**Background**

A university space research group is building small lunar orbiters for its own experiments. Each orbiter is spun up at launch, and its spin axis then stays fixed in space all the way to the Moon. The group needs the propulsion module: the core of the craft, which carries the propellant, steers the flight and brakes into lunar orbit. It is delivered dry and inert. The launch crew loads everything that is live or hazardous.

**Goals**

- Four course corrections in one sense along the spin axis and two braking burns in the other, days apart, at 89 N each.
- A total velocity change of 900 m/s for a 169 kg probe.
- Steady propellant feed at 2.5 turns a second, with the module's centre of mass within 2 mm of the spin axis.
- A dry mass of 25 kg.
- Propellant that can be drained while the probe stands on the launcher, aft end down.

**Constraints**

- Four modules a year. This is a premium product: reliability outweighs cost.
- At most 1,550 mm long and 700 mm across, everything included.
- At launch the whole probe stands on the module's aft end, at 7 g along and 2 g across.
- The launcher's V-band grips a 328 mm lip over a 322 mm groove with a 15° flank. Two 8 mm keys, at 135° and 310°, pass the spin.
- The ring-shaped instrument deck has 24 M4 holes on a 546 mm circle, the first at 12.5°, two 4 mm dowels on it at 80° and 245°, and four pairs of M5 holes, 36 mm apart and 248 mm from the axis.
- The deck supplies 28 V through one 28-pin plug, in pulses of at most 6 A and 10 ms a line, two lines at a time. There is no heater power.
- Until launch, every line that commands the propulsion must be broken and shorted by hand.
- The maker has a general aerospace workshop with machining, sheet metal, welding, casting, printing, heat treatment, finishing and electronics, and buys from specialist valve, fitting and connector suppliers.

---

## What the flight asks for

Catalytic hydrazine gives about 230 s of specific impulse, or 2,256 m/s of exhaust speed. For 900 m/s the probe must burn 169 × (1 − e^(−900/2256)) = 56 kg. I load 62 kg, which gives 1,030 m/s if all of it burns. At 89 N the flow is 89/2256 = 39 g/s, so all burns together last about 26 minutes.

At launch the aft end carries 169 × 9.81 × 7 = 11.6 kN along and 3.3 kN across. The fuel alone pushes with 4.3 kN.

The spin helps. At the wall of a 555 mm bore it gives 15.7² × 0.2775 = 68 m/s², while the thruster gives the nearly empty probe only 0.8 m/s². In flight the fuel therefore lies at the widest circle.

## Main choices

| Question | Taken | Rejected | Why |
|---|---|---|---|
| Thrust both ways | two fixed thrusters, back to back | one thruster, turning the probe | the spin axis stays fixed |
| Fuel store | one sphere on the axis | four spheres round it | even 56 kg, without ullage or walls, needs 298 mm each and 720 mm across the group; the limit is 700 |
| Pressure | separate nitrogen and a regulator | gas sealed in the tank | to end at 12 bar it must start at 39, which puts 360 MPa in a wall that yields at 275 |
| Nitrogen store | two spheres beside the axis | one on the axis | with this tank, even the smallest that holds the gas (271 mm) makes the module about 1,606 mm long |
| Fuel valves | a one-shot pair for each burn | one latching valve a thruster | a sealed nipple cannot leak in the days before its burn; the price is a fixed number of burns |
| Lighting the bed | a slug of nitrogen tetroxide | an electric heater | 105 g of pellets need about 30 kJ; a pulse holds 28 × 6 × 0.01 = 1.7 J |

## Tank and nitrogen

The tank is 558 mm across with a 1.5 mm titanium wall. At 12 bar it bears 1.2 × 278/(2 × 1.5) = 111 MPa. It holds 89.5 litres. That is more than the fuel needs; its width follows the deck's rim.

A tube picks up fuel at the equator and leads it to the aft pole, so no bladder is needed. About 1.4 litres are left when the tube's mouth begins to draw gas. A separate passage at that pole drains the standing tank. About 5 cm³ stays round the outlet, and the pick-up tube and feed lines stay full.

Two 235 mm steel spheres hold 12.9 litres at 120 bar. Down to 12 bar they give 12.9 × 108 = 1,390 bar-litres, and the empty tank takes 89.5 × 12 = 1,074. Their 2 mm wall bears 350 MPa, so they are hardened after welding. A filter guards the regulator, and a relief valve stands between regulator and tank.

## Thrusters

A 9 mm throat at 7.8 bar and a 62 mm exit bore, an area ratio of 47, give the 89 N. Four 1 mm fuel jets meet the slug's jet ahead of a bed 40 mm across and 64 mm long. Fuel and oxidiser are parted in the injector by two brazed lands with a vented groove between them. A leak at either land goes overboard, and each can be tested from outside.

## Six burns, nineteen rams

Each burn has its own manifold with a start valve, a stop valve, a slug valve and a slug cartridge. Four units stand round the aft thruster and two round the forward one. One more valve releases the nitrogen.

A ram is 6 mm across and moves 5 mm. Gas at 120 bar resists it with 12 × 28.3 = 340 N, fuel at 12 bar with 34 N. The cartridge actuator is rated at 2 kN. The rest shears the nipple, which the valve maker must prove. No motors, reducers or bearings are needed.

Start and stop initiators have different threads, and one offset screw lets a valve pair go on one way only.

## Carrying the probe on a 328 mm ring

Four folded gussets lead the load from tank and deck to the end ring. If all the mass sat at the tank's centre, 440 mm ahead of the ring, the side load would put 3.3 × 0.44/0.29 = 5.0 kN on a foot. With a quarter of the axial load that is 7.9 kN.

A 1.5 mm cone alone is too thin for such point loads. Each gusset is therefore riveted to a lug on the tank, to a milled foot and to a milled deck fitting. The cone's flared lip is bonded to the tank through 1.2 mm of elastic polyurethane, which takes up scatter and growth.

The ring's screws stand nearest the foot's inner web rivets, so these bear most. Under one of them a single 2 mm web may see about 200 MPa by estimate, against a yield of 193. A 2 mm doubler is therefore bonded to the web with epoxy, and the foot's web rivets pass through both: 200 × 2/4 = 100 MPa. Half a foot's 7.9 kN puts 2.2 MPa on the doubler's 1,800 mm² of bond.

Forward, two panels, two cross webs and a bridge make a box that carries the nitrogen spheres. Peel shims under it bring the forward thruster onto the spin axis.

## Materials and processes at four a year

Spinning mandrels are the only forming tools made for one shape. Nearly everything else is cut, bent, rolled, turned or milled.

| Pieces | Material | Process and what it asks |
|---|---|---|
| Tank halves, bosses, posts, lugs | titanium grade 2 | spun, turned, sawn, laser cut; one alloy, so all weld together |
| Nitrogen spheres | alloy steel 42CrMo4 | spun soft, welded, hardened under argon; sealing faces ground afterwards |
| Skirt | aluminium 5052-H32 | spun on a split mandrel, because its waist is narrower than both ends |
| Gussets, foot doublers, panels, webs, bridge | aluminium 5052-H32 | laser cut and, but for the doublers, folded; one 2 mm gauge, one 2 mm bend radius |
| End ring, feet, deck fittings, manifolds | aluminium 6061-T6 | milled; cross holes drilled in jigs |
| Thruster mount | aluminium 6061-T6 | turned |
| Injectors, chambers, throats, nozzles | stainless steel 316 | turned, injectors also milled with four flats, nozzles spun; welded shut |
| Slug cartridges | stainless steel 304 | turned |
| 30 pipes | stainless steel 304 | bent from 6.35 × 0.7 tube, 13 mm usual radius, wider over the tank |

Valves, regulator, filters, transducers, bellows, fittings and connectors are bought.

## Pipes and wiring

Every pipe runs straight for about 21 mm from its end, so that its flareless nut goes on. The link from tank to aft injector is a loop, which takes up growth.

The deck plug's 28 pins serve 19 firing lines, 4 returns, 4 sensor lines and the chassis. Each initiator has its own resistor on a small board, so one that shorts cannot starve its partner. Two arming plugs break and short all 19 lines.

## Assembly and service

1. Weld the tank. Weld, harden and prove the spheres.
2. Bond the foot doublers to the gussets, and rivet on feet and deck fittings. Rivet the gussets into the skirt, bond the skirt to the tank in a jig, then drill and rivet the lugs.
3. Lay the fuel pipes and the tank's gas pipe, then screw on the end ring with its thruster and four units.
4. Build the frame on the bench and screw it to the tank's posts.
5. Add gas manifold, bridge, forward units and the other gas pipes, then test for leaks.
6. Lay the harness and spin-balance.

Four 80 mm holes in the end ring and a window in each panel let a spanner reach the inner nuts.

## Check against the brief

| Target | Verdict |
|---|---|
| 89 N, four and two burns | valve units provided; thrust to be tested |
| 900 m/s | fuel for about 1,000 m/s without the last 1.4 kg, but missed as built: the hot parts in stainless 316 are not fit for the full burns |
| Feed at 2.5 turns a second | to be tested |
| Centre of mass within 2 mm | estimated within 1 mm with 1.2 kg of balance plates; to be tested |
| Dry mass 25 kg | missed: about 28.8 kg, so the rest of the probe must give up 3.8 kg to stay at 169 kg. Can the group spare that, or shall 58.2 kg of fuel be loaded, which still gives about 920 m/s if the thrust test confirms the 230 s? |
| Length 1,550 mm, width 700 mm | met: 1,397 mm, and about 600 mm over the deck connector |
| 7 g and 2 g | about 100 MPa by estimate at the worst foot rivet, against a yield of 193; to be tested |
| Launcher and deck interfaces | met as drawn: 328 mm lip, 322 mm groove at 15°, 8 mm keys at 135° and 310°, 24 M4 holes on 546 mm from 12.5°, 4 mm dowels at 80° and 245°, M5 pairs 36 mm apart at 248 mm; the launcher must leave room for the aft thruster, which stands 223 mm out behind the ring, and the deck must be notched between each M5 pair, where a leg passes through its plane |
| Draining on the launcher | met for the tank, but for about 5 cm³, if the launcher gives access to the valve's cap inside the clamped ring; the slugs leave by their units' fill valves, if the deck leaves room for a hose; pick-up tube and feed lines stay full. Hydrazine is poisonous, so before anyone opens them, nitrogen through the fill valve must blow the tube out into the tank, and a vacuum must dry the closed lines until the pressure stays down with the pump shut off |
| Pulses of 6 A, 10 ms | 4.8 A nominal; to be tested |
| No heater power | slugs light the beds; not shown that hydrazine stays above 2 °C and nitrogen tetroxide above −11 °C, where they freeze: a heat balance of the flight must be worked out, and paint or insulation chosen by it |
| Spin axis fixed | open: with loose fuel aboard, the probe's moment of inertia must be largest about this axis; to be worked out with the deck's masses |
| Lines broken and shorted | met, all 19 |
| Four a year, premium | processes suit the number; not costed; reliability open while one valve can end the flight |

Weak spots:

- The bed runs at 980 °C, above what stainless 316 bears in lasting service. Every module is to fly its full burns, so chambers, throats, nozzles, bed supports and screens must change to a cobalt alloy, which costs more and adds about 0.1 kg. Trial welds must first show which alloy and filler hold on the 316 injector, or whether the injector has to change too.
- The 100 MPa under the worst foot rivet rests on an estimate and on the doubler's bond. A static load test must settle it.
- The deck must be stiff in its plane, since each fitting pushes it radially with an estimated 3.3 kN.
- With a low battery and every resistance high, an initiator gets about 3.9 A and needs 3.5.
- There is a single gas valve, and one unit for each burn. A start that fails costs its burn, a stop that fails lets the fuel run on, and a gas valve that fails leaves the tank without feed pressure. Reliability outweighs cost, so a second gas valve must be added beside the first, on one of the four return pins: three of 8 A still carry 2 × 4.8 A. The plug has no pins to double every start and stop valve; the group must say whether single ones will do.

Open points:

- Hot parts' cobalt alloy, which the model that follows doesn't have yet, and its weld to the injector: both hold up the release.
- Full burns and static load test: both hold up the release.
- Blowing out and drying the lines: to be tried before the first fuelling.
- Fuel load or probe mass: the group's answer isn't in yet and holds up the release, since a no to both asks for a lighter module.
- Second gas valve, the group's word on single valves, heat balance and spin inertia: all hold up the release.

design.py (build123d, millimetres) builds the pieces and their assembly, and ends with product, the parts list, where each made piece names the folder of its shop programs. Its other words: bodies: what moves as one, the first standing still; joins: how the copies of a body hold; joints: a tree, each at 0 in the pose drawn; stops: copies that meet at the end of a range; cables: drawn only; order: each copy with the way it comes from, and how far; show: about six seconds of the product at work; gas: the working gas of a hot-air engine; stands: false if it is held, hung or bolted down; mounted: what a wall, door or bench holds; spins: how it spins; part_of: the larger machine; carries: the load of its use; yearly: how many are made in a year; spec: the ratings, loads, sizes and flows of such a product; drives: what moves each axis; balances: it walks, flies, swims or balances. Part 1 of 4:

FILE: design.py
"""Lunar orbiter: the propulsion module, dry and inert."""

from collections import defaultdict, namedtuple
from math import acos, asin, atan2, ceil, copysign, cos, degrees, hypot, radians, sin, sqrt, tan

from build123d import *


# The craft's own frame: origin at the fuel tank's centre, z aft along the thrust line, x toward the near gas sphere.
LENGTH = 1397
AFT_EXIT = 683
CLOCKING = 14
# 89 N from a 9 mm throat takes 7.8 bar in the chamber; 12.8 litres of nitrogen at 120 bar empty the 89 litre tank at 12 bar
THRUST, TANK_BAR, SPHERE_BAR, SLUG_BAR = 89, 12, 120, 26
FUEL_KG, PROBE_KG, LAUNCH_G, SIDE_G = 62, 169, 7, 2  # the whole probe stands on the end ring at launch

# Fuel tank
TANK_R = 279
AXIS_HEIGHT = TANK_R
TANK_WALL = 1.5
TANK_HOLE = 30
GIRTH_RING_W, GIRTH_RING_T = 8, 1
GIRTH_RING_R = TANK_R - TANK_WALL - 0.2
INLET_D, OUTLET_D, OUTLET_AF, BOSS_FLANGE_W, BOSS_FLANGE_T, BOSS_PILOT = 32, 38, 34, 4, 2.5, 4
INLET_H, OUTLET_H, OUTLET_FLATS = 12, 28, 3.5
BOSS_Z = sqrt(TANK_R**2 - (TANK_HOLE / 2) ** 2)
SIDE_PORT_Z, DRAIN_R = 298, 8.5  # a ring spanner clears the weld flange and the tank
PICKUP_D, PICKUP_WALL, PICKUP_SOCKET, PICKUP_BEND = 8, 0.5, 7, 200
POST_D, POST_TOP, SHIM_T = 16, 238, 1
PAD_D, PAD_T, PAD_VENT = 50, 2, 4
POST_X, POST_Y = 100, 139
POST_R = hypot(POST_X, POST_Y)
POST_SLOPE = degrees(asin(POST_R / (TANK_R + PAD_T)))
POST_H = POST_TOP - SHIM_T - sqrt((TANK_R + PAD_T) ** 2 - POST_R**2)
TANK_LUG_ANGLE, TANK_LUG_T, TANK_LUG_H, TANK_LUG_ROOT, TANK_LUG_TOP = 39, 2, 20, 84, 74  # one for each gusset, so far from the aft pole
TANK_RIVET_H, TANK_RIVET_PITCH, TANK_RIVET_COUNT, WELD_ROOM = 13, 12, 6, 5

# Nitrogen spheres
GAS_R, GAS_X, GAS_Z = 117.5, 152, -378
GAS_WALL, GAS_HOLE = 2, 20  # 350 MPa at 120 bar, a third of what bursts it
SPHERE_RING_W, SPHERE_RING_T = 8, 1
SPHERE_RING_R = GAS_R - GAS_WALL - 0.1
GAS_BOSS_D, GAS_FLANGE_D, GAS_FLANGE_T, GAS_STEM_D, GAS_STEM_L = 24, 32, 2.5, 16, 13
GAS_SEAT = sqrt(GAS_R**2 - (GAS_HOLE / 2) ** 2)
FILTER_D, FILTER_L = 20, 26

# Skirt
SKIRT_T, SKIRT_ANGLE = 1.5, 12
SKIRT_R0, SKIRT_Z0 = 226, 172
LIP_Z, RIM_R, RIM_Z, SKIRT_CORNER = 156, 279, 360, 3
RIM_CIRCLE, RIM_BOLTS, RIM_FIRST, RIM_DOWEL_D, RIM_DOWELS = 546, 24, 12.5, 4, [80, 245]  # M4 bolts and two dowels that fit one way only
LIP_ANGLE, LIP_TRIM, BOND_LINE = 55, 4, 1.2  # the flared lip lies on the tank so far from its pole, and is bonded to it all round
HARNESS_HOLE, HARNESS_HOLE_D = (272, -16), 48
PIPE_HOLE, SMALL_HOLE_D = (281, -38), 30
LEAD_ANGLE = -16  # from a connector to the hole for its leads
GROMMET_BEAD, GROMMET_LIP = 1.5, 2.5
DOOR_D, DOOR_BORE = 20, 12  # its grommet grips the aft arming plug's leads
RIVET_D, RIVET_HOLE = 3, 3.2
SEAM_Z, SEAM_PITCH, SEAM_COUNT, SEAM_LAST = 206, 18.7, 7, 345
PATCH_T, PATCH_GAP = 1.5, 0.1
DOUBLER_D, DOUBLER_BORE, DOUBLER_CIRCLE = 78, 56, 67
LARGE_TRIM, SMALL_TRIM, SMALL_TRIM_D, SMALL_TRIM_CIRCLE = (272, 23), (305, 37), 44, 33
TRUNK_SCREWS, BOND_LUG = [(202, -15.5), (305, -29)], (185, 5)
CONNECTOR_SPOT, CONNECTOR_LIFT, CONNECTOR_D, CONNECTOR_THREAD = (281, -55), 21, 33, 20
CONNECTOR_TAIL, AFT_ARMING_SPOT = 12, (CONNECTOR_SPOT[0], 140)  # opposite connector and board, as their counterweight
LEAD_HOLES = [(z, angle + LEAD_ANGLE) for z, angle in (CONNECTOR_SPOT, AFT_ARMING_SPOT)]
BRACKET_RIVETS = [28, 46, 64]

# Bent sheet, all of one gauge
SHEET_T, BEND_R, FLANGE_W, EDGE_FLANGE_W = 2, 2, 20, 15
SETBACK = SHEET_T + BEND_R
GUSSET_Y, GUSSET_GAP = 11, 0.2
GUSSET_ANGLES = [0, 90, 180, 270]
FOOT_R, FOOT_HEEL_R, FOOT_SIDES, FOOT_TOP = 133.5, 158, (-14, FLANGE_W), 402
FOOT_BASE, FOOT_WALL, FOOT_CHAMFER, FOOT_CORNER = 9, 4, 1.5, 6
FOOT_SCREWS, FOOT_SCREW_SIDES = (139, 151), (-7, 12)  # M5, on both sides of the web
FOOT_RIVET_D, FOOT_RIVET_HOLE, SLOPE_RIVETS = 4, 4.1, [10, 28]
FOOT_RIVETS = [(142, 422), (158, 422), (142, 409), (158, 409), (179, 409)]
FOOT_DOUBLER = [(135, 392), (190, 392), (190, 411), (168, 429), (133, 429)]  # on the web's outside, clear of the foot's heel
GUSSET_WINDOW, GUSSET_WINDOW_SPOT, BUNDLE_R, BUNDLE_Z, SPINE_SCREW = 60, (207, 300), 129, 316, 41
DECK_BAR_R, DECK_BAR_SIZE, DECK_BAR_GAP, DECK_SCREW_PITCH = 248, (12, 9, 48), 0.5, 36  # two M5 of the orbiter's deck at each gusset
DECK_STEM = [(220, 388), (210, 377), (235, 331), (250, 331)]
DECK_RIVETS = [(243, 338), (233, 352), (233, 366), (221, 376)]
CLINCH_HOLE, CLINCH_H, STANDOFF_HOLE = 5.4, 2, 4.2

# End ring
RING_D, RING_Z, RING_H = 328, 440, 20
RING_WEB, RING_WALL, RING_CORNER = 4, 6, 1.5
BAND_GROOVE, BAND_DEPTH, BAND_ANGLE = (6, 15), 3, 15  # for the launcher's V-band clamp
KEY_W, KEY_DEPTH, KEY_ANGLES = 8, 2.5, [135, 310]  # two keys that fit one way only and pass the spin
HAND_HOLE_D, HAND_HOLE_CIRCLE, DRAIN_THREAD = 80, 164, 12
ROD_D, ROD_L, ROD_SPOT = 12, 102, (90, -43)

# Top frame
PANEL_Y, PANEL_FRONT, PANEL_EAR, PANEL_ARCH = 125, -495, -215, 256
PANEL_EDGE, PANEL_BARE_EDGE, PANEL_TAPER, PANEL_SHOULDER, PANEL_NOSE = 185, 169, 147, -408, -486
PANEL_CHIN, SLANT_FLANGE_W = 100, 26
TAB_W, TAB_H, RELIEF = 30, 26, 4
WINDOW_SIZE, WINDOW_Z, WINDOW_CORNER = (96, 96), -384, 20
WEB_X, WEB_BACK, WEB_FRONT, WEB_ARCH, WEB_BORE = 86, -246, -488, 267.5, 201
WEB_SCREWS, WEB_TAB, WEB_NOTCH = [-258, -325, -390, -438, -478], (54, 75), (100, 114, -262)
WEB_RIVETS, WEB_DOUBLER_EDGE, WEB_SHOULDER = [(94, -272), (104, -286), (80, -274)], 6, (106, -510)
BRIDGE_Z, BRIDGE_W, BRIDGE_FLANGE_W, BRIDGE_NOSE = -520, 160, 18, (122, 24)
BRIDGE_WINDOWS = [(-134, 56), (-200, 44)]
STAY_X, STAY_W, STAY_EDGE, STAY_ON_BRIDGE, STAY_ON_PANEL = -72, 20, 8, (46, 68), (-486, -462)
MOUNT_D, MOUNT_WALL, MOUNT_FLANGE_D, MOUNT_CIRCLE = 74, 3, 100, 88
REG_X, REG_BODY_D, REG_BODY_H, REG_FLANGE_D, REG_FLANGE_T, REG_DOME_D, REG_DOME_H = 88, 70, 16, 122, 8, 92, 38
REG_CIRCLE, REG_PORT = 56, (69, 14)
WEIGHT_T, WEIGHT_X, BRIDGE_WEIGHTS, GUSSET_WEIGHTS = 3, -200, 4, {90: 1, 180: 3}
GAS_BAR_Z, GAS_BAR_X, GAS_BAR_W, GAS_BAR_H, GAS_LOBE_W, GAS_LOBE_L = -286, (-46, 118), 26, 24, 34, 34
GAS_PORTS, GALLERY_D, GAS_EXIT_H = {"far": -28, "near": 0, "valve": 69, "fill": 100}, 7, 15.5
GAS_BAR_SCREWS = [(-14, 8.25), (32, 8.25), (80, -29)]
CROSS_X, CROSS_Z, UNION_Y, UNION_L, LOOP_Y = 40, -308, 128, 41, 197
NUT_HOLE, GAS_NOTCH = 16.5, (14, -464)  # a pipe comes out through them with its nut
RELIEF_X, RELIEF_Z, RELIEF_SIZE = 116, -457, (104, 72, 26)
RELIEF_SPACING = 28
ARMING_SPOT, ARMING_D, ARMING_H = (-60, -270), 24, 46
ARMING_DOOR, ARMING_DOOR_D = (-18, -274), 12
JUNCTION_X, JUNCTION_Z, JUNCTION_SIZE = 168, -268, (22, 44, 40)

# Thrusters, measured from the mounting face toward the exit
MOUNT_Z = RING_Z + RING_WEB
THRUSTER_L = AFT_EXIT - MOUNT_Z
EXIT_D, NOZZLE_ANGLE, NOZZLE_T = 64, 13.5, 1
THROAT_D, NOZZLE_ENTRY = 9, 9.5
FLARE = tan(radians(NOZZLE_ANGLE))
NOZZLE_L = (EXIT_D / 2 - NOZZLE_T - NOZZLE_ENTRY / 2) / FLARE
CHAMBER_D, CHAMBER_L, NECK_D = 42, 98, 13.5
BED_D, SPRAY_ROOM_D, SPRAY_ROOM_L, SCREEN_T, SUPPORT_T, THROAT_SPIGOT = 40, 38, 22, 0.5, 3, 5
BED_L = CHAMBER_L - SPRAY_ROOM_L - 2 * (SCREEN_T + SUPPORT_T) - THROAT_SPIGOT
BED_PITCH, BED_HOLE = 7, 4.5
HEAD_D, HEAD_FLANGE_D, HEAD_FLANGE_T, HEAD_CIRCLE, HEAD_SPIGOT = 36, 66, 6, 55, 4
HEAD_NECK_D, HEAD_NECKS, HEAD_BACK, HEAD_AF, HEAD_FLATS = 14, [(-61, -54), (-36, -29)], -84, 32, -7
BLANK_AF = 24  # across the sides that have no ports
FUEL_LEVEL, SLUG_LEVEL, SUPPLY_LEVEL = -20, -44, -70  # a spanner passes between the nuts and under the first
PLENUM_D, PLENUM_L, RECESS_D, RECESS_L = 18, 36, 22, 2
SPRAY_D, SPRAY_T, SPRAY_SEAT_D, SPRAY_STEM_L, BRAZE_GAP = 28, 5, 8, 51, 0.03
FILLER_GROOVES, FILLER_W, VENT_W, GROOVE_DEPTH, VENT_D = [-28.5, -37], 1, 2, 0.6, 1.5
DISH_D, DISH_DEPTH, JET_ANGLE = 6, 3, 45
ORIFICE_D, SLUG_ORIFICE_D = 1, 0.6
SLEEVE_D, SLEEVE_Z = 48, (8, 86)
THROAT_Z = HEAD_FLANGE_T + CHAMBER_L
THROAT_L, COLLAR_L = 26.5, 4
SLIP = 0.1

# Valve units: x across, y outward from the inner face, z up the valve towers
UNIT_ANGLES = [60, 150, 240, 330]
UNIT_R, UNIT_OUTER_R, UNIT_W, UNIT_H = PANEL_Y, 162, 116, 24
VALVE_LINE, PORT_LEVEL, CROSS_LEVEL = 15, -FUEL_LEVEL - RING_WEB, 12.5
PAIR_X, PAIR_PORTS, PAIR_TOWERS, PAIR_L, PAIR_H = -34, 32, 16, 46, 28
PAIR_KEY = 4  # one screw stands so far off the pattern, and the valve pair goes on one way only
SINGLE_X, SINGLE_PORTS, SINGLE_L, SINGLE_H = 15, 18, 30, 42
VALVE_W, VALVE_BASE, VALVE_BLOCK, VALVE_SCREWS, TOWER_D = 28, 4, 15, 21, 14
SEAL_PLATE_T, O_RING_BORE, O_RING_CORD = 1.5, 4.5, 2  # the rings are squeezed by a quarter
RAM_D, RAM_L, RAM_FLOOR, STROKE, VALVE_WAY, VALVE_WAY_Z = 6, 11, 1, 5, 3.5, 9
INITIATOR_HEX, PLUG_WALL, PLUG_L = 5, 2, 18
OPEN_THREAD, SENSOR_THREAD, STOP_THREAD = 8, 9, 10  # no initiator or plug fits a place of another kind
CARTRIDGE_X, CARTRIDGE_D, CARTRIDGE_BASE, CAN_L, CAN_WALL, CAN_END = 44, 26, 6, 78, 1, 7
SPANNER_HOLES, SMALL_THREAD, SMALL_SEAL_T = 18, 6, 1
FILL_D, FILL_SEAL_D, FILL_H, FILL_FLAT = 8, 11.5, 18, (12, 33.5)  # M8x1 on a ring DIN 7603 A8x11.5x1
CROSS_PLUG_D, CROSS_SEAL_D, CROSS_HEAD = 6, 10, 3.5  # M6 on a ring DIN 7603 A6x10x1
UNIT_FOOT_SCREWS, UNIT_FOOT_LINE, UNIT_SIDE_SCREWS, UNIT_SIDE_LEVEL, UNIT_SEAT = 82, 22, 66, 6, 26
UNIT_CHANNEL = (52, 8)  # saves weight between the feet
FUEL_X, SUPPLY_X, SLUG_X = PAIR_X - PAIR_PORTS / 2, PAIR_X + PAIR_PORTS / 2, SINGLE_X - SINGLE_PORTS / 2
GAUGE_SPOT, GAUGE_D, GAUGE_T, GAUGE_H, GAUGE_SCREWS = (140, 20), 44, 22, 44, 16

# Pipework: 1/4 inch tube goes 15.2 deep into flareless fittings, and runs straight for 21 from its end
# Ports are M10x1 parallel to DIN 3852-1 form X; each stem seals on the flat face by a captive soft aluminium ring, DIN 7603 A10x14x1.5
PIPE_D, PIPE_WALL, PIPE_BEND, PIPE_STRAIGHT = 6.35, 0.7, 13, 21
PORT_D, PORT_THREAD, WAY_D = 10, 7, 4.5
STAND_OFF, SEAL_D, FITTING_AF, PIPE_SEAT, SOCKET = 1.5, 13.9, 14, 12.5, 15.2
FITTING_L = PIPE_SEAT + SOCKET
PIPE_TURN = PIPE_SEAT + PIPE_STRAIGHT + PIPE_BEND
LINK_LOOP = (70, 60)
TEE_SPOT, TEE_L, TEE_W, TEE_BRANCH = (251, 1, 160), 28, 16, 26.5  # the branch's nut stands 17 above the tank, for a spanner
FILL_RUN, FILL_TURN, FILL_SCREWS, FILL_FLAT_R = 50, 17, [9, 35], 5
FEED_BEND, ARCH_R = 58, 290.5
CLIP_H, CLIP_D, CLIP_W, SKIRT_CLIP = 7.5, 16, 6, (200, -29)
SKIRT_DIP = (80, 283)  # the skirt pipe leaves the outlet boss level, and slopes to its hole

# Harness: each cushioned loop clamp and each tie is a little smaller than its bundle
CLAMP_SPACER, TALL_SPACER, CLAMP_T, CLAMP_W, CLAMP_REACH, TIE_CORD = 18, 28, 1.6, 10, 9, 1.2
WIRE_D, ARMING_CABLE_D = 2.4, 6.5
BUNDLE = {1: 2.4, 3: 5, 4: 5.7, 5: 6.35, 6: 7, "cable": 6.35, "cable and 3": 9, "trunk": 12}  # bores, by the leads in them
SPINE_BUNDLES = {0: 4, 90: 6, 180: "cable and 3", 270: "cable"}
TRUNK, TRUNK_OFFSET = [((-3, 0), 6), ((3, 0), 6), ((0, 3.4), 3)], 10.7  # each cable's place and diameter; their distance from the feed pipe
FEED_CLAMP_Z, CABLE_CLAMP_X, CABLE_CLAMP_Z = -315, 132, (-270, -254)

# Firing board on the upper gusset, with D-subminiature connectors to IEC 60807-3
BOARD_L, BOARD_W, BOARD_T, BOARD_HOLES, BOARD_SPOT, STANDOFF_L = 100, 66, 1.6, (90, 56), (195, 300), 8
HEADERS = {"J1": (37, (0, -25)), "J2": (25, (20.5, 17.5)), "J3": (15, (-27.5, 17.5))}
JACK_SCREWS = {15: 33.3, 25: 47.04, 37: 63.5}
BOARD_CORNER, HEADER_W, HEADER_BASE, HEADER_H, SOCKET_T, SOCKET_H = 3, 12.5, 6, 12, 1, 22

TANK_BLACK, SKIRT_BLACK, FRAME_RED, HEAT_BLACK = "#1c171b paint", "#29262b paint", "#4c1b25 paint", "blackened steel"


# ---------------------------------------------------------------- places


def polar(r, angle, z=0):
    return Vector(r * cos(radians(angle)), r * sin(radians(angle)), z)


def globe(r, angle, z):
    """The point at height z on a ball of radius r about the tank's centre."""
    return polar(sqrt(r * r - z * z), angle, z)


def facing(at, out, x_dir=None):
    return Plane(origin=at, x_dir=x_dir, z_dir=out).location


def spot(at, x=0, y=0, z=0):
    return (at * Pos(x, y, z)).position


def heading(at, way=(0, 0, 1)):
    return spot(at, *way) - at.position


def circle_of(d, count, start=0, z=0):
    return [polar(d / 2, start + 360 * k / count, z) for k in range(count)]


def skirt_r(z):
    return SKIRT_R0 + (z - SKIRT_Z0) * tan(radians(SKIRT_ANGLE))


def on_skirt(z, angle, lift=0):
    """On the skirt's outside: x runs aft along the cone, z stands square to it."""
    return Rot(0, 0, angle) * Pos(skirt_r(z), 0, z) * Rot(0, 90 + SKIRT_ANGLE, 0) * Rot(0, 0, 180) * Pos(0, 0, lift)


def skirt_curve(z, lift=0):
    return skirt_r(z) / cos(radians(SKIRT_ANGLE)) + lift


def clamp_loop(bore):
    """The middle of a loop clamp's loop, from the seat of its screw. What it holds runs along y."""
    return Vector(bore / 2 + CLAMP_REACH, 0, bore / 2 + CLAMP_T)


def around(centre, offsets):
    """Places on the skirt at the given distances along and round it from a centre."""
    z, angle = centre
    heights = [z + o.X * cos(radians(SKIRT_ANGLE)) for o in offsets]
    return [on_skirt(h, angle + degrees(o.Y / skirt_r(h))) for h, o in zip(heights, offsets)]


UP, DOWN, OVER = Vector(0, 0, 1), Vector(0, 0, -1), Rot(180, 0, 0)
CRAFT = facing((0, 0, AXIS_HEIGHT), (1, 0, 0), (0, -cos(radians(CLOCKING)), sin(radians(CLOCKING))))
AFT_THRUSTER = Pos(0, 0, MOUNT_Z)
FORWARD_THRUSTER = Pos(0, 0, AFT_EXIT - LENGTH + THRUSTER_L) * OVER
FORWARD_ANGLES = [270, 90]
MOUNT_DEPTH = FORWARD_THRUSTER.position.Z - BRIDGE_Z
GUSSET_PLANE = facing((0, GUSSET_Y, 0), (0, -1, 0), (1, 0, 0))
PANEL_PLANE = facing((0, PANEL_Y - SHEET_T, 0), (0, 1, 0), (-1, 0, 0))
UPPER = Rot(0, 0, 180)
UPPER_PLANE = UPPER * PANEL_PLANE
GAS_BAR = facing((0, -PANEL_Y, GAS_BAR_Z), (0, -1, 0), (1, 0, 0))
JUNCTION = facing((JUNCTION_X, PANEL_Y - SHEET_T, JUNCTION_Z), (0, -1, 0), (1, 0, 0))
WEB_PLANE = facing((WEB_X, 0, 0), (1, 0, 0), (0, 1, 0))
WEB_LINE = WEB_X + (FLANGE_W + SETBACK) / 2 - 1
PANEL_SCREWS = [facing((x, PANEL_Y, z), (0, 1, 0)) for x in (-WEB_LINE, WEB_LINE) for z in WEB_SCREWS]
BRIDGE_SCREWS = [Pos(a * WEB_LINE, b * sum(WEB_TAB) / 2, BRIDGE_Z) * OVER for a in (1, -1) for b in (1, -1)]
STAYS = [Pos(STAY_X, 0, BRIDGE_Z - SHEET_T) * turn for turn in (Pos(), UPPER)]
STAY_FEET = [Pos(0, y, 0) * OVER for y in STAY_ON_BRIDGE]
STAY_SIDES = [facing((0, PANEL_Y + SHEET_T, z - BRIDGE_Z + SHEET_T), (0, 1, 0)) for z in STAY_ON_PANEL]
BRIDGE_STAY_NUTS, PANEL_STAY_NUTS = [[[stay * at * Pos(0, 0, -2 * SHEET_T) * OVER for at in seats] for stay in STAYS] for seats in (STAY_FEET, STAY_SIDES)]
REG_TURN_Z = BRIDGE_Z + PIPE_TURN
RELIEF_VALVE = facing((RELIEF_X, PANEL_Y, RELIEF_Z), (0, 1, 0), (-1, 0, 0))
RELIEF_ENTRIES = [Pos(RELIEF_X - REG_PORT[0], REG_TURN_Z + dz - RELIEF_Z, 0) * OVER for dz in (0, RELIEF_SPACING)]
RELIEF_SCREWS = [Pos(RELIEF_X - WEB_LINE, z - RELIEF_Z, RELIEF_SIZE[2]) for z in WEB_SCREWS[-2:]]
ARMING = facing((ARMING_SPOT[0], PANEL_Y, ARMING_SPOT[1]), (0, 1, 0), (1, 0, 0))
ARMING_GROMMET, CROSS_GROMMET = [facing((x, PANEL_Y, z), (0, 1, 0)) for x, z in (ARMING_DOOR, (CROSS_X, CROSS_Z))]
UNION = facing((CROSS_X, UNION_Y + UNION_L / 2, CROSS_Z), (0, 1, 0))
REGULATOR = Pos(REG_X, 0, BRIDGE_Z) * OVER
GAUGE = Rot(0, 0, GAUGE_SPOT[1]) * Pos(GAUGE_SPOT[0], 0, RING_Z) * OVER
BRACKETS = [on_skirt(*s) * facing((0, (FLANGE_W + SETBACK) / 2, 0), (0, -1, 0), (1, 0, 0)) for s in (CONNECTOR_SPOT, AFT_ARMING_SPOT)]
CONNECTOR, AFT_ARMING = [at * Pos(0, CONNECTOR_LIFT, SHEET_T) for at in BRACKETS]
DRAIN_VALVE = Rot(0, 0, GAUGE_SPOT[1] + 180) * Pos(GAUGE_SPOT[0], 0, RING_Z)
TEE = Rot(0, 0, TEE_SPOT[1]) * Pos(TEE_SPOT[0], 0, TEE_SPOT[2]) * Rot(0, 180 - TEE_BRANCH, 0)
BOARD_GUSSET = Rot(0, 0, GUSSET_ANGLES[3]) * GUSSET_PLANE
BOARD_SEAT = Pos(*BOARD_SPOT, SHEET_T) * OVER * Rot(0, 0, 90)
BOARD = BOARD_GUSSET * BOARD_SEAT * Pos(0, 0, STANDOFF_L)
HEADER_SEATS = {pins: BOARD * Pos(x, y, BOARD_T) * Rot(0, 0, 180 if y < 0 else 0) for pins, (x, y) in HEADERS.values()}


def unit_place(angle):
    """A valve unit in its thruster's frame."""
    return Rot(0, 0, angle) * facing((UNIT_R, 0, -RING_WEB), DOWN, (0, 1, 0))


UNITS = [AFT_THRUSTER * unit_place(a) for a in UNIT_ANGLES] + [FORWARD_THRUSTER * unit_place(a) for a in FORWARD_ANGLES]
UNIT_FEET = [Pos(s * UNIT_FOOT_SCREWS / 2, UNIT_FOOT_LINE, 0) * OVER for s in (-1, 1)]
UNIT_SIDES = [facing((s * UNIT_SIDE_SCREWS / 2, 0, UNIT_SIDE_LEVEL), (0, 1, 0)) for s in (-1, 1)]
UNIT_PORTS = [facing((x, 0, PORT_LEVEL), (0, -1, 0)) for x in (FUEL_X, SLUG_X, SUPPLY_X)]
PAIR_SCREWS = [Vector(a * PAIR_TOWERS / 2 - PAIR_KEY * (a == b == 1), b * VALVE_SCREWS / 2) for a in (-1, 1) for b in (-1, 1)]
SINGLE_SCREWS = [Vector(0, b * VALVE_SCREWS / 2) for b in (-1, 1)]
PAIR_SEAT, SINGLE_SEAT = Pos(PAIR_X, VALVE_LINE, UNIT_H), Pos(SINGLE_X, VALVE_LINE, UNIT_H)
CARTRIDGE_SEAT = Pos(CARTRIDGE_X, VALVE_LINE, UNIT_H)
SLUG_FILL = facing((SINGLE_X + SINGLE_PORTS / 2, FILL_FLAT[1], PORT_LEVEL), (0, 1, 0))
CROSS_PORT = facing((UNIT_W / 2, VALVE_LINE, CROSS_LEVEL), (1, 0, 0))
GUSSET_LUG = Pos(184, 338, SHEET_T) * Rot(0, 0, 90)
UNIT_LUG = facing((0, UNIT_OUTER_R - UNIT_R, 17), (0, 1, 0), (1, 0, 1))
GAS_VALVE_SEAT = Pos(GAS_PORTS["valve"], -SINGLE_PORTS / 2, GAS_BAR_H) * Rot(0, 0, 90)
BOARD_CORNERS = [Vector(a * BOARD_HOLES[0] / 2, b * BOARD_HOLES[1] / 2) for a in (-1, 1) for b in (-1, 1)]
JUNCTION_SCREWS = [Vector(0, s * 14) for s in (-1, 1)]
GAUGE_FEET = [Vector(0, s * GAUGE_SCREWS / 2) for s in (-1, 1)]
SEAM_RIVETS = [SEAM_Z + k * SEAM_PITCH for k in range(SEAM_COUNT)] + [SEAM_LAST]
DOUBLER_RIVETS = circle_of(DOUBLER_CIRCLE, 8)
LARGE_TRIM_RIVETS = DOUBLER_RIVETS + [Vector(-22, 0)]
SMALL_TRIM_RIVETS = circle_of(SMALL_TRIM_CIRCLE, 4) + [Vector(-8, -5)]
BRACKET_SEATS = [[on_skirt(*s) * Pos(x, 0, 0) for x in BRACKET_RIVETS] for s in (CONNECTOR_SPOT, AFT_ARMING_SPOT)]
FILL_CORNER = spot(TEE, y=FILL_RUN)
FILL_FOOT = on_skirt(SKIRT_Z0, TEE_SPOT[1] + FILL_TURN)
FILL_SEATS = [FILL_FOOT * Pos(x, 0, 0) for x in FILL_SCREWS]
FILL_BRACKET = FILL_FOOT * facing((0, -(FLANGE_W + SETBACK) / 2, 0), (0, 1, 0), (-1, 0, 0))
FILL_X, FILL_Y, _ = spot(FILL_BRACKET.inverse(), *FILL_CORNER)
FILL_VALVE = FILL_BRACKET * Pos(FILL_X, FILL_Y, SHEET_T)
FEED_CLAMP = facing((-clamp_loop(PIPE_D).X, PANEL_Y - SHEET_T, FEED_CLAMP_Z), (0, -1, 0), (1, 0, 0))
LEAD_CLAMP = FEED_CLAMP * Pos(0, 0, -SHEET_T) * OVER
CABLE_CLAMPS = [facing((CABLE_CLAMP_X, s * PANEL_Y, z - clamp_loop(BUNDLE[leads]).X), (0, s, 0), UP) for s, z, leads in zip((1, -1), CABLE_CLAMP_Z, ("cable and 3", 5))]
GAS_BAR_CLAMPS = [GAS_BAR * Pos(*p, GAS_BAR_H) * Rot(0, 0, turn) for p, turn in zip(GAS_BAR_SCREWS, (90, 180))]
TRUNK_CLAMPS = [on_skirt(*TRUNK_SCREWS[0]) * Rot(0, 0, 110), on_skirt(*TRUNK_SCREWS[1], -SKIRT_T - PATCH_GAP / 2) * Rot(0, 0, -40) * OVER]
SPHERE_CLIP_WAY = Vector(JUNCTION_X - GAS_X, -20, CABLE_CLAMP_Z[1] - GAS_Z).normalized()
SPHERE_CLIP = facing(Vector(GAS_X, 0, GAS_Z) + SPHERE_CLIP_WAY * (GAS_R + CLIP_H), SPHERE_CLIP_WAY, SPHERE_CLIP_WAY.cross(Vector(-1, 0, 0)))
BRIDGE_WEIGHT = Pos(WEIGHT_X, 0, BRIDGE_Z) * OVER * Rot(0, 0, 90)


# ---------------------------------------------------------------- features

Drilled = namedtuple("Drilled", "at along d depth tap pitch thread flat", defaults=(0, 0, 0, False))
COARSE = {3: 0.5, 4: 0.7, 5: 0.8, 6: 1, 8: 1.25}
CLEAR = {3: 3.4, 4: 4.5, 5: 5.5, 6: 6.6}


def hole(at, d, depth, flat=False):
    """A hole into the face on which at stands."""
    return Drilled(at.position, -heading(at), d, depth, flat=flat)


def tapped(at, size, thread, depth, pitch=None):
    pitch = pitch or COARSE[size]
    return Drilled(at.position, -heading(at), size - pitch, depth, size, pitch, thread)


def port(at, way=0, d=WAY_D):
    """An M10x1 port, and the passage that goes on from it."""
    return [tapped(at, PORT_D, PORT_THREAD + 1.5, PORT_THREAD + 3, 1)] + ([hole(at, d, way)] if way else [])


def drill(holes):
    """Takes the holes, with their drill points, out of the part in hand."""
    for h in holes:
        r, point = h.d / 2, 0 if h.flat else h.d / 2 / tan(radians(59))
        mouth = [(h.tap / 2, -0.5), (h.tap / 2, h.thread), (r, h.thread)] if h.tap else [(r, -0.5)]
        section = Face(Wire.make_polygon([(x, 0, z) for x, z in [(0, -0.5), *mouth, (r, h.depth), (0, h.depth + point)]]))
        add(Solid.revolve(section, 360, Axis.Z).moved(facing(h.at, h.along)), mode=Mode.SUBTRACT)


def spun_round(profile, mode=Mode.ADD):
    """Revolves the (radius, z) profile about z."""
    with BuildSketch(Plane.XZ) as section:
        Polygon(*profile, align=None)
    revolve(section.sketch, axis=Axis.Z, mode=mode)


def round_bar(d, z0, z1, x=0, y=0, mode=Mode.ADD):
    with Locations((x, y, (z0 + z1) / 2)):
        Cylinder(d / 2, abs(z1 - z0), mode=mode)


def hexagon(af, z0, z1, mode=Mode.ADD):
    """A hexagon with its corners turned off."""
    with BuildSketch(Plane.XY.offset(z0)) as section:
        RegularPolygon(af / 2, 6, major_radius=False)
        Circle(af * 0.56, mode=Mode.INTERSECT)
    extrude(section.sketch, z1 - z0, mode=mode)


def pad(length, width, corner, z0, z1, mode=Mode.ADD):
    with BuildSketch(Plane.XY.offset(z0)) as section:
        RectangleRounded(length, width, corner)
    extrude(section.sketch, z1 - z0, mode=mode)


def four_flats(across_x, across_y, z0, z1):
    """Squares the part in hand between two heights."""
    with BuildSketch(Plane.XY.offset(z0)) as waste:
        Circle(across_x)
        Rectangle(across_x, across_y, mode=Mode.SUBTRACT)
    extrude(waste.sketch, z1 - z0, mode=Mode.SUBTRACT)


def bent_sheet(outline, flanges, arch=None, window=None):
    """A web with flanges folded up. Each flange is (start, end, height), on the outline and running anticlockwise."""
    with BuildSketch() as web:
        Polygon(*outline, align=None)
        if arch:
            Circle(arch, mode=Mode.SUBTRACT)
        if window:
            add(window, mode=Mode.SUBTRACT)
    extrude(web.sketch, SHEET_T, dir=UP)
    for start, end, height in flanges:
        along = Vector(end) - Vector(start)
        with BuildSketch(Plane(origin=start, x_dir=along.cross(UP), z_dir=-along)) as section:
            with Locations((0, SETBACK)):
                Circle(SETBACK)
                Circle(BEND_R, mode=Mode.SUBTRACT)
            Rectangle(SETBACK, SETBACK, align=Align.MIN, mode=Mode.INTERSECT)
            with Locations((BEND_R, SETBACK)):
                Rectangle(SHEET_T, height - SETBACK, align=Align.MIN)
        extrude(section.sketch, along.length, dir=along.normalized())


def bends(corners):
    """For a run of (point, bend radius): where each bend starts and ends, its angle and its radius."""
    out = []
    for (a, _), (b, r), (c, _) in zip(corners, corners[1:], corners[2:]):
        come, go = (b - a).normalized(), (c - b).normalized()
        angle = acos(come.dot(go))
        out.append((b - come * r * tan(angle / 2), b + go * r * tan(angle / 2), come, go, degrees(angle), r))
    return out


def run(*points):
    """A pipe's corners; one without a radius of its own takes the usual bend."""
    return [p if isinstance(p, tuple) else (p, PIPE_BEND) for p in points]


def centre_line(corners):
    with BuildLine(mode=Mode.PRIVATE) as path:
        here = corners[0][0]
        for start, end, come, *_ in bends(corners):
            Line(here, start)
            TangentArc(start, end, tangent=come)
            here = end
        Line(here, corners[-1][0])
    return path.wire()


def pipe(corners, d=PIPE_D, wall=PIPE_WALL):
    path = centre_line(corners)
    with BuildPart() as part:
        with BuildSketch(Plane(origin=corners[0][0], z_dir=corners[1][0] - corners[0][0])):
            Circle(d / 2)
            Circle(d / 2 - wall, mode=Mode.SUBTRACT)
        sweep(path=path)
    return part.part


def turned(profile, holes=(), flats=None):
    with BuildPart() as part:
        spun_round(profile)
        if flats:
            four_flats(*flats)
        drill(holes)
    return part.part


def hemisphere(radius, wall, opening):
    with BuildPart() as part:
        with BuildSketch(Plane.XZ):
            Circle(radius)
            Circle(radius - wall, mode=Mode.SUBTRACT)
            with Locations((opening / 2, 0)):
                Rectangle(radius, radius, align=Align.MIN, mode=Mode.INTERSECT)
        revolve(axis=Axis.Z)
    return part.part


def rolled_shell(radius, thickness, length, mode):
    """A length of tube along x whose outside passes through the origin."""
    with BuildSketch(Plane.YZ) as section:
        with Locations((0, -radius)):
            Circle(radius)
            Circle(radius - thickness, mode=Mode.SUBTRACT)
    extrude(section.sketch, length, both=True, mode=mode)


# ---------------------------------------------------------------- tanks


def make_tank_half():
    return hemisphere(TANK_R, TANK_WALL, TANK_HOLE)


def backing_ring(radius, width, thickness):
    with BuildPart() as part:
        round_bar(2 * radius, -width / 2, width / 2)
        round_bar(2 * (radius - thickness), -width, width, mode=Mode.SUBTRACT)
    return part.part


def make_girth_ring():
    """Backs the girth weld and centres the two halves"""
    return backing_ring(GIRTH_RING_R, GIRTH_RING_W, GIRTH_RING_T)


def boss_profile(d, height):
    pilot, body, flange = TANK_HOLE / 2 - SLIP, d / 2, d / 2 + BOSS_FLANGE_W
    return [(0, -BOSS_PILOT), (pilot - 0.5, -BOSS_PILOT), (pilot, 0.5 - BOSS_PILOT), (pilot, 0), (flange, 0), (flange, BOSS_FLANGE_T),
            (body, BOSS_FLANGE_T), (body, height - 1), (body - 1, height), (0, height)]


INLET_HOLES = port(Pos(0, 0, INLET_H), INLET_H + BOSS_PILOT)
SIDE_LEVEL, BOSS_INSIDE = SIDE_PORT_Z - BOSS_Z, Pos(0, 0, -BOSS_PILOT) * OVER
SIDE_PORTS = [facing(polar(OUTLET_AF / 2, a, SIDE_LEVEL), polar(1, a)) for a in (0, 90, 180, 270)]
FEED_PORT, SENSE_PORT, LINK_PORT, DRAIN_PORT = SIDE_PORTS
OUTLET_HOLES = [hole(BOSS_INSIDE, PICKUP_D + SLIP, PICKUP_SOCKET, flat=True), hole(BOSS_INSIDE, WAY_D, BOSS_PILOT + SIDE_LEVEL + 2)]
OUTLET_SQUARE = (OUTLET_AF, OUTLET_AF, OUTLET_H, OUTLET_FLATS)
DRAIN_WAY = hole(Pos(0, -DRAIN_R, 0) * BOSS_INSIDE, 4, BOSS_PILOT + SIDE_LEVEL)
OUTLET_SIDE_HOLES = [DRAIN_WAY, *port(DRAIN_PORT)] + [h for at in SIDE_PORTS[:3] for h in port(at, OUTLET_AF / 2 - 1, 4)]


def make_inlet_boss():
    return turned(boss_profile(INLET_D, INLET_H), INLET_HOLES)


def make_outlet_boss():
    """Three ports draw on the pick-up tube. The fourth has its own way from the pole, and drains the tank as it stands on the launcher"""
    return turned(boss_profile(OUTLET_D, OUTLET_H), OUTLET_HOLES + OUTLET_SIDE_HOLES, OUTLET_SQUARE)


# The spin throws the fuel to the equator, where the pick-up tube opens
PICKUP_X, PICKUP_KNEE = GIRTH_RING_R - GIRTH_RING_T - PICKUP_D / 2 - 0.05, 12 + PICKUP_BEND * tan(radians(35))
PICKUP = run(Vector(0, 0, BOSS_Z - BOSS_PILOT + PICKUP_SOCKET), (Vector(0, 0, PICKUP_KNEE + PICKUP_X * tan(radians(20))), 2.5 * PICKUP_D),
             (Vector(PICKUP_X, 0, PICKUP_KNEE), PICKUP_BEND), Vector(PICKUP_X, 0, -5))


def make_pick_up_tube():
    return pipe(PICKUP, PICKUP_D, PICKUP_WALL)


def make_post_pad():
    """Spreads a post's load and moment over the thin wall"""
    rim = degrees(PAD_D / 2 / TANK_R)
    with BuildPart() as part:
        with BuildSketch(Plane.XZ):
            Circle(TANK_R + PAD_T)
            Circle(TANK_R, mode=Mode.SUBTRACT)
            Polygon(polar(TANK_R / 2, 90 - rim), polar(2 * TANK_R, 90 - rim), (PAD_VENT / 2, 2 * TANK_R), (PAD_VENT / 2, TANK_R / 2), align=None, mode=Mode.INTERSECT)
        revolve(axis=Axis.Z)
    return part.part


POST_HOLES = [tapped(Pos(0, 0, POST_H), 6, 8.5, 10)]


def make_tank_post():
    with BuildPart() as part:
        round_bar(POST_D, -POST_D, POST_H)
        split(bisect_by=Plane.XY.rotated((0, POST_SLOPE, 0)))
        drill(POST_HOLES)
    return part.part


# A tank lug lies in its gusset's plane, with x along the tank's meridian and y away from the tank's centre.
TANK_LUG = Pos(0, 0, SHEET_T) * Rot(0, 0, -TANK_LUG_ANGLE)
TANK_LUG_R = sqrt(TANK_R**2 - (GUSSET_Y - SHEET_T - TANK_LUG_T) ** 2)
TANK_RIVETS = [at * Pos(0, TANK_R + TANK_RIVET_H) for at in GridLocations(TANK_RIVET_PITCH, 0, TANK_RIVET_COUNT, 1)]
TANK_LUG_HOLES = [hole(at * OVER, FOOT_RIVET_HOLE, TANK_LUG_T + 1) for at in TANK_RIVETS]


def tank_lug_outline():
    with BuildSketch(mode=Mode.PRIVATE) as outline:
        Polygon((TANK_LUG_ROOT / 2, 0), (TANK_LUG_ROOT / 2, TANK_R), (TANK_LUG_TOP / 2, TANK_R + TANK_LUG_H),
                (-TANK_LUG_TOP / 2, TANK_R + TANK_LUG_H), (-TANK_LUG_ROOT / 2, TANK_R), (-TANK_LUG_ROOT / 2, 0), align=None)
        Circle(TANK_LUG_R, mode=Mode.SUBTRACT)
        fillet(outline.vertices().group_by(Axis.Y)[-1], TANK_LUG_T)
    return outline.sketch


def make_tank_lug():
    """Welded on edge and riveted to a gusset's web, so that the launch loads enter the tank along its wall"""
    outline = tank_lug_outline()
    with BuildPart() as part:
        extrude(outline, TANK_LUG_T, dir=UP)
        drill(TANK_LUG_HOLES)
    return part.part


def make_sphere_half():
    return hemisphere(GAS_R, GAS_WALL, GAS_HOLE)


def make_sphere_ring():
    """Backs the weld and keeps the two edges from stepping"""
    return backing_ring(SPHERE_RING_R, SPHERE_RING_W, SPHERE_RING_T)


GAS_SHOULDER = PANEL_Y - SHEET_T - GAS_SEAT
GAS_TOP = GAS_SHOULDER + GAS_STEM_L
GAS_PILOT_R = GAS_HOLE / 2 - SLIP
SPHERE_BOSS = [(0, -GAS_WALL), (GAS_PILOT_R - 0.5, -GAS_WALL), (GAS_PILOT_R, 0.5 - GAS_WALL), (GAS_PILOT_R, 0), (GAS_FLANGE_D / 2, 0),
               (GAS_FLANGE_D / 2, GAS_FLANGE_T), (GAS_BOSS_D / 2, GAS_FLANGE_T), (GAS_BOSS_D / 2, GAS_SHOULDER), (GAS_STEM_D / 2, GAS_SHOULDER),
               (GAS_STEM_D / 2, GAS_TOP - 0.8), (GAS_STEM_D / 2 - 0.8, GAS_TOP), (0, GAS_TOP)]
SPHERE_BORE = tapped(Pos(0, 0, GAS_TOP), PORT_D, PORT_THREAD + 1.5, GAS_TOP + GAS_WALL, 1)


def make_sphere_boss():
    """Bored 9 right through at both poles: argon flows through the sphere in the furnace, and it is flushed and looked into afterwards"""
    return turned(SPHERE_BOSS, [SPHERE_BORE])


# ---------------------------------------------------------------- skirt and end ring


def skirt_side(inside):
    """The skirt's inner or outer line as it is spun: a nose that is cut off, the lip that the tank sits in, the cone and the rim."""
    shift = SKIRT_T * inside
    wall = lambda z: Vector(skirt_r(z) - shift / cos(radians(SKIRT_ANGLE)), z)
    front, back = LIP_Z - LIP_TRIM - SKIRT_T + shift, RIM_Z - SKIRT_T + shift
    lip, forward = polar(TANK_R + BOND_LINE + SKIRT_T - shift, 90 - LIP_ANGLE), polar(1, -LIP_ANGLE)
    waist = Axis(lip, forward).intersect(Axis(wall(back), wall(0) - wall(back)))
    nose = lip + forward * (front - lip.Y) / forward.Y
    return [(Vector(0, front), 0), (nose, SKIRT_CORNER + SKIRT_T - shift), (waist, SKIRT_CORNER + shift), (wall(back), SKIRT_CORNER + shift), (Vector(RIM_R, back), 0)]


SKIRT_RIVETS = ([on_skirt(z, a) for a in GUSSET_ANGLES for z in SEAM_RIVETS] + around(HARNESS_HOLE, DOUBLER_RIVETS) + around(LARGE_TRIM, LARGE_TRIM_RIVETS)
                + around(SMALL_TRIM, SMALL_TRIM_RIVETS) + sum(BRACKET_SEATS, []) + [on_skirt(*BOND_LUG)])
SKIRT_NUTS = [*FILL_SEATS, TRUNK_CLAMPS[0]]
SKIRT_HOLES = ([hole(at, RIVET_HOLE, 3) for at in SKIRT_RIVETS] + [hole(at, CLINCH_HOLE, 3) for at in SKIRT_NUTS] + [hole(on_skirt(*TRUNK_SCREWS[1]), CLEAR[4], 3)]
               + [hole(on_skirt(*HARNESS_HOLE), HARNESS_HOLE_D, 5), hole(on_skirt(*LEAD_HOLES[1]), DOOR_D, 4)]
               + [hole(on_skirt(*s), SMALL_HOLE_D, 4) for s in (PIPE_HOLE, LEAD_HOLES[0])]
               + [hole(Pos(p), CLEAR[4], 2) for p in circle_of(RIM_CIRCLE, RIM_BOLTS, RIM_FIRST, RIM_Z)])
DOWEL_HOLES = [hole(Pos(polar(RIM_CIRCLE / 2, a, RIM_Z)), RIM_DOWEL_D, 2) for a in RIM_DOWELS]


def make_skirt():
    outer, inner = skirt_side(False), skirt_side(True)
    lines = [centre_line(outer), centre_line(inner)]
    with BuildPart() as part:
        with BuildSketch(Plane.XZ):
            with BuildLine():
                add(lines)
                Line(outer[0][0], inner[0][0])
                Line(outer[-1][0], inner[-1][0])
            make_face()
            Rectangle(2 * RIM_R, 2 * LIP_Z, mode=Mode.SUBTRACT)
        revolve(axis=Axis.Z)
        drill(SKIRT_HOLES + DOWEL_HOLES)
    return part.part


def make_lip_bond():
    """The cured adhesive between tank and lip. It makes one stiff body of the two, and is thick enough to take up their scatter and their growth"""
    (_, start, *_), (end, *_), _ = bends(skirt_side(True))
    with BuildPart() as part:
        with BuildSketch(Plane.XZ):
            Polygon((0, 0), start, end, align=None)
            Circle(TANK_R, mode=Mode.SUBTRACT)
        revolve(axis=Axis.Z)
    return part.part


def patch_place(centre):
    return on_skirt(*centre, -SKIRT_T - PATCH_GAP)


def patch_radius(centre):
    return round(skirt_curve(centre[0], -SKIRT_T - PATCH_GAP))


def patch_holes(centre, rivets):
    return [hole(patch_place(centre).inverse() * at * Pos(0, 0, -SKIRT_T), RIVET_HOLE, 3) for at in around(centre, rivets)]


def patch(centre, d, holes):
    """A disc rolled to lie against the skirt's inside, behind a ring of rivets"""
    radius = patch_radius(centre)
    with BuildPart() as part:
        with BuildSketch():
            Ellipse(d / 2, (radius - PATCH_T / 2) * sin(d / 2 / radius))
        extrude(amount=-8)
        rolled_shell(radius, PATCH_T, d, Mode.INTERSECT)
        drill(holes)
    return part.part


DOUBLER_HOLES = patch_holes(HARNESS_HOLE, DOUBLER_RIVETS) + [hole(Pos(), DOUBLER_BORE, 5)]
LARGE_TRIM_HOLES = patch_holes(LARGE_TRIM, LARGE_TRIM_RIVETS)
SMALL_TRIM_HOLES = patch_holes(SMALL_TRIM, SMALL_TRIM_RIVETS)


def make_doubler():
    return patch(HARNESS_HOLE, DOUBLER_D, DOUBLER_HOLES)


def make_large_trim_plate():
    return patch(LARGE_TRIM, DOUBLER_D, LARGE_TRIM_HOLES)


def make_small_trim_plate():
    return patch(SMALL_TRIM, SMALL_TRIM_D, SMALL_TRIM_HOLES)


def gusset_edge(z):
    at = on_skirt(z, 0, -SKIRT_T - GUSSET_GAP - SETBACK).position
    return at.X, at.Z


DECK_BAR_IN, DECK_BAR_OUT, DECK_BAR_FRONT = DECK_BAR_R - DECK_BAR_SIZE[0] / 2, DECK_BAR_R + DECK_BAR_SIZE[0] / 2, RIM_Z - DECK_BAR_SIZE[1]
TANK_EDGE = [tuple(spot(TANK_LUG, s * TANK_LUG_ROOT / 2, TANK_R + WELD_ROOM))[:2] for s in (-1, 1)]
SKIRT_TAB = [gusset_edge(SEAM_Z - 9), gusset_edge(SEAM_LAST + 10)]
GUSSET_SLOPE, GUSSET_SPINE, GUSSET_END = [(253, 361), (175, 427)], [(131, 428), (141, 262)], RING_Z - FOOT_BASE - 0.5
DECK_NOTCH = [(x, DECK_BAR_FRONT - DECK_BAR_GAP) for x in (DECK_BAR_OUT + DECK_BAR_GAP, DECK_BAR_IN - DECK_BAR_GAP)] + [(DECK_BAR_IN - DECK_BAR_GAP, GUSSET_SLOPE[0][1])]
GUSSET = [*TANK_EDGE, *SKIRT_TAB, *DECK_NOTCH, *GUSSET_SLOPE, (170, GUSSET_END), (GUSSET_SPINE[0][0], GUSSET_END), *GUSSET_SPINE]
GUSSET_FLANGES = [(*edge, FLANGE_W) for edge in (GUSSET_SPINE, GUSSET_SLOPE, SKIRT_TAB)]


def on_flange(edge, along):
    """On the outside of a gusset's flange, this far from the edge's end, with x toward its start."""
    start, end = map(Vector, edge)
    way = (start - end).normalized()
    out = UP.cross(way)
    return facing(end + way * along + out * SETBACK + UP * (FLANGE_W + SETBACK) / 2, out, way)

FOOT_RIVET_SEATS = [[Pos(*p, 0) * OVER for p in FOOT_RIVETS], [on_flange(GUSSET_SLOPE, s) for s in SLOPE_RIVETS]]
FOOT_SEATS = [facing((r, RING_Z, z), (0, 1, 0)) for r in FOOT_SCREWS for z in FOOT_SCREW_SIDES]
DECK_RIVET_SEATS, TANK_RIVET_SEATS = [Pos(*p, 0) * OVER for p in DECK_RIVETS], [TANK_LUG * at * Pos(0, 0, -SHEET_T) * OVER for at in TANK_RIVETS]
SPINE_CLAMP = on_flange(GUSSET_SPINE, SPINE_SCREW)
GUSSET_HOLES = ([hole(GUSSET_PLANE.inverse() * on_skirt(z, 0, -SKIRT_T - GUSSET_GAP), RIVET_HOLE, 3) for z in SEAM_RIVETS]
                + [hole(at, FOOT_RIVET_HOLE, 3) for seats in (*FOOT_RIVET_SEATS, DECK_RIVET_SEATS, TANK_RIVET_SEATS) for at in seats]
                + [hole(BOARD_SEAT * Pos(c) * OVER, STANDOFF_HOLE, 3) for c in BOARD_CORNERS] + [hole(GUSSET_LUG, RIVET_HOLE, 3), hole(SPINE_CLAMP, CLINCH_HOLE, 3)]
                + [hole(Pos(*GUSSET_WINDOW_SPOT, SHEET_T), GUSSET_WINDOW, 3)])


def make_gusset():
    """A channel: both flanges run down onto the foot, and brace the leg sideways."""
    with BuildPart() as part:
        bent_sheet(GUSSET, GUSSET_FLANGES)
        drill(GUSSET_HOLES)
    return part.part


def under_slope(depth, y):
    """The point at this y that lies so deep under the sloping flange."""
    at = on_flange(GUSSET_SLOPE, 0) * Pos(0, 0, -SHEET_T - depth)
    start, way = at.position, heading(at, (1, 0, 0))
    return start.X + way.X * (y - start.Y) / way.Y, y


FOOT_FLOOR = RING_Z - FOOT_BASE
FOOT_SLOPE = [under_slope(0, FOOT_TOP), under_slope(0, RING_Z)]
FOOT = [(FOOT_R, FOOT_TOP), *FOOT_SLOPE, (FOOT_R, RING_Z)]
FOOT_POCKET = [(FOOT_R, FOOT_TOP), under_slope(FOOT_WALL, FOOT_TOP), under_slope(FOOT_WALL, FOOT_FLOOR), (FOOT_R, FOOT_FLOOR)]
FOOT_HOLES = ([hole(at * Pos(0, 0, -SHEET_T), FOOT_RIVET_HOLE, FOOT_WALL + 1) for seats in FOOT_RIVET_SEATS for at in seats]
              + [tapped(at, 5, FOOT_BASE + 2, FOOT_BASE + 3.5) for at in FOOT_SEATS])


def make_gusset_foot():
    """Riveted to the gusset's web and sloping flange. Its base reaches over the end ring's rim, and is screwed down on both sides of the web."""
    with BuildPart() as part:
        with BuildSketch(Plane.XY.offset(SHEET_T)):
            Polygon(*FOOT, align=None)
        extrude(amount=FOOT_SIDES[1] - SHEET_T)
        chamfer(part.edges().group_by(Axis.Z)[0].sort_by(SortBy.LENGTH)[-2], FOOT_CHAMFER)
        with BuildSketch(Plane.XY.offset(SHEET_T + FOOT_WALL)) as pocket:
            Polygon(*FOOT_POCKET, align=None)
            fillet(pocket.vertices().sort_by_distance(FOOT_POCKET[2])[0], FOOT_CORNER)
        extrude(amount=FLANGE_W, mode=Mode.SUBTRACT)
        with BuildSketch(Plane.XY.offset(FOOT_SIDES[0])):
            with Locations((FOOT_R, FOOT_FLOOR)):
                Rectangle(FOOT_HEEL_R - FOOT_R, FOOT_BASE, align=Align.MIN)
        extrude(amount=SHEET_T - FOOT_SIDES[0])
        drill(FOOT_HOLES)
    return part.part


def make_foot_doubler():
    """Bonded to the gusset's web behind the foot's rivets, where it halves the stress in the sheet"""
    with BuildPart() as part:
        with BuildSketch():
            Polygon(*FOOT_DOUBLER, align=None)
        extrude(amount=SHEET_T)
        for x, y in FOOT_RIVETS:
            round_bar(FOOT_RIVET_HOLE, 0, SHEET_T, x, y, Mode.SUBTRACT)
    return part.part


DECK_FITTING = [(DECK_BAR_OUT, DECK_BAR_FRONT), (DECK_BAR_OUT, RIM_Z), *DECK_STEM]
DECK_BAR = Pos(DECK_BAR_R, RIM_Z, FLANGE_W / 2)
DECK_SEATS = [DECK_BAR * facing((0, 0, s * DECK_SCREW_PITCH / 2), (0, 1, 0)) for s in (-1, 1)]
DECK_FITTING_HOLES = ([hole(at * Pos(0, 0, -SHEET_T), FOOT_RIVET_HOLE, FOOT_WALL + 1) for at in DECK_RIVET_SEATS]
                      + [tapped(at, 5, DECK_BAR_SIZE[1] + 2, DECK_BAR_SIZE[1] + 3.5) for at in DECK_SEATS])


def make_deck_fitting():
    """Riveted into a gusset's corner, inside the skirt and flush with its rim. The deck is screwed to its bar on both sides of the gusset,
    and takes the leg's push and pull, which the skirt's thin wall cannot"""
    with BuildPart() as part:
        with BuildSketch(Plane.XY.offset(SHEET_T)):
            Polygon(*DECK_FITTING, align=None)
        extrude(amount=FOOT_WALL)
        with Locations(DECK_BAR):
            Box(*DECK_BAR_SIZE, align=(Align.CENTER, Align.MAX, Align.CENTER))
        drill(DECK_FITTING_HOLES)
    return part.part


BRACKET_TAB = [(BRACKET_RIVETS[0] - 8, SETBACK), (BRACKET_RIVETS[-1] + 8, SETBACK)]
BRACKET_WEB = [(-7, 6), (14, 6), *BRACKET_TAB, (78, SETBACK), (78, 16), (18, 42), (-6, 36), (-15, 27), (-15, 14)]
BRACKET_FLANGES = [(*BRACKET_TAB, FLANGE_W)]
BRACKET_HOLES = ([hole(BRACKETS[0].inverse() * at * OVER, RIVET_HOLE, 3) for at in BRACKET_SEATS[0]]
                 + [hole(Pos(0, CONNECTOR_LIFT, SHEET_T), CONNECTOR_THREAD + 0.5, 3)])


def make_connector_bracket():
    with BuildPart() as part:
        bent_sheet(BRACKET_WEB, BRACKET_FLANGES)
        drill(BRACKET_HOLES)
    return part.part


FILL_TAB = [(-FILL_SCREWS[1] - 8, SETBACK), (8 - FILL_SCREWS[0], SETBACK)]
FILL_WEB = [*FILL_TAB, (2, SETBACK), *((FILL_X + p.X, FILL_Y + p.Y) for p in (polar(13, a) for a in (-20, 25, 70, 115))), (FILL_TAB[0][0], 10)]
FILL_FLANGES = [(*FILL_TAB, FLANGE_W)]
FILL_HOLES = [hole(FILL_BRACKET.inverse() * at * OVER, CLEAR[4], 3) for at in FILL_SEATS]


def flatted(d, flat):
    with BuildSketch(mode=Mode.PRIVATE) as section:
        Circle(d / 2)
        with Locations((flat, 0)):
            Rectangle(d, d, align=(Align.MIN, Align.CENTER), mode=Mode.SUBTRACT)
    return section.sketch


def fill_window():
    return flatted(DRAIN_THREAD + 0.4, FILL_FLAT_R + 0.2).moved(Pos(FILL_X, FILL_Y))


def make_fill_bracket():
    """Takes the hose's pull and, by the flat in its hole, the torque on the cap, so that neither reaches the pipe."""
    with BuildPart() as part:
        bent_sheet(FILL_WEB, FILL_FLANGES, window=fill_window())
        drill(FILL_HOLES)
    return part.part


# The end ring stands on z = 0, its rim pointing aft.
HEAD_SCREWS = circle_of(HEAD_CIRCLE, 4, UNIT_ANGLES[0] + 45)
RING_SCREWS = [(u * f).position for u in UNITS[:4] for f in UNIT_FEET] + HEAD_SCREWS + [spot(GAUGE, *f) for f in GAUGE_FEET]
FOOT_BOLTS = [[spot(Rot(0, 0, a) * GUSSET_PLANE * at) for at in FOOT_SEATS] for a in GUSSET_ANGLES]
RING_HOLES = ([hole(Pos(p.X, p.Y, RING_WEB), CLEAR[4], RING_WEB) for p in RING_SCREWS] + [hole(Pos(*ROD_SPOT, RING_WEB), CLEAR[6], RING_WEB)]
              + [hole(Pos(p.X, p.Y, RING_WEB), CLEAR[5], RING_WEB) for foot in FOOT_BOLTS for p in foot]
              + [hole(Pos(0, 0, RING_WEB - RING_Z) * DRAIN_VALVE, DRAIN_THREAD + 0.5, RING_WEB)])
HAND_HOLES = circle_of(HAND_HOLE_CIRCLE, 4, UNIT_ANGLES[0] + 45)  # between the units, for the tube nuts on the injector
HEAD_BORE = HEAD_D + SLIP
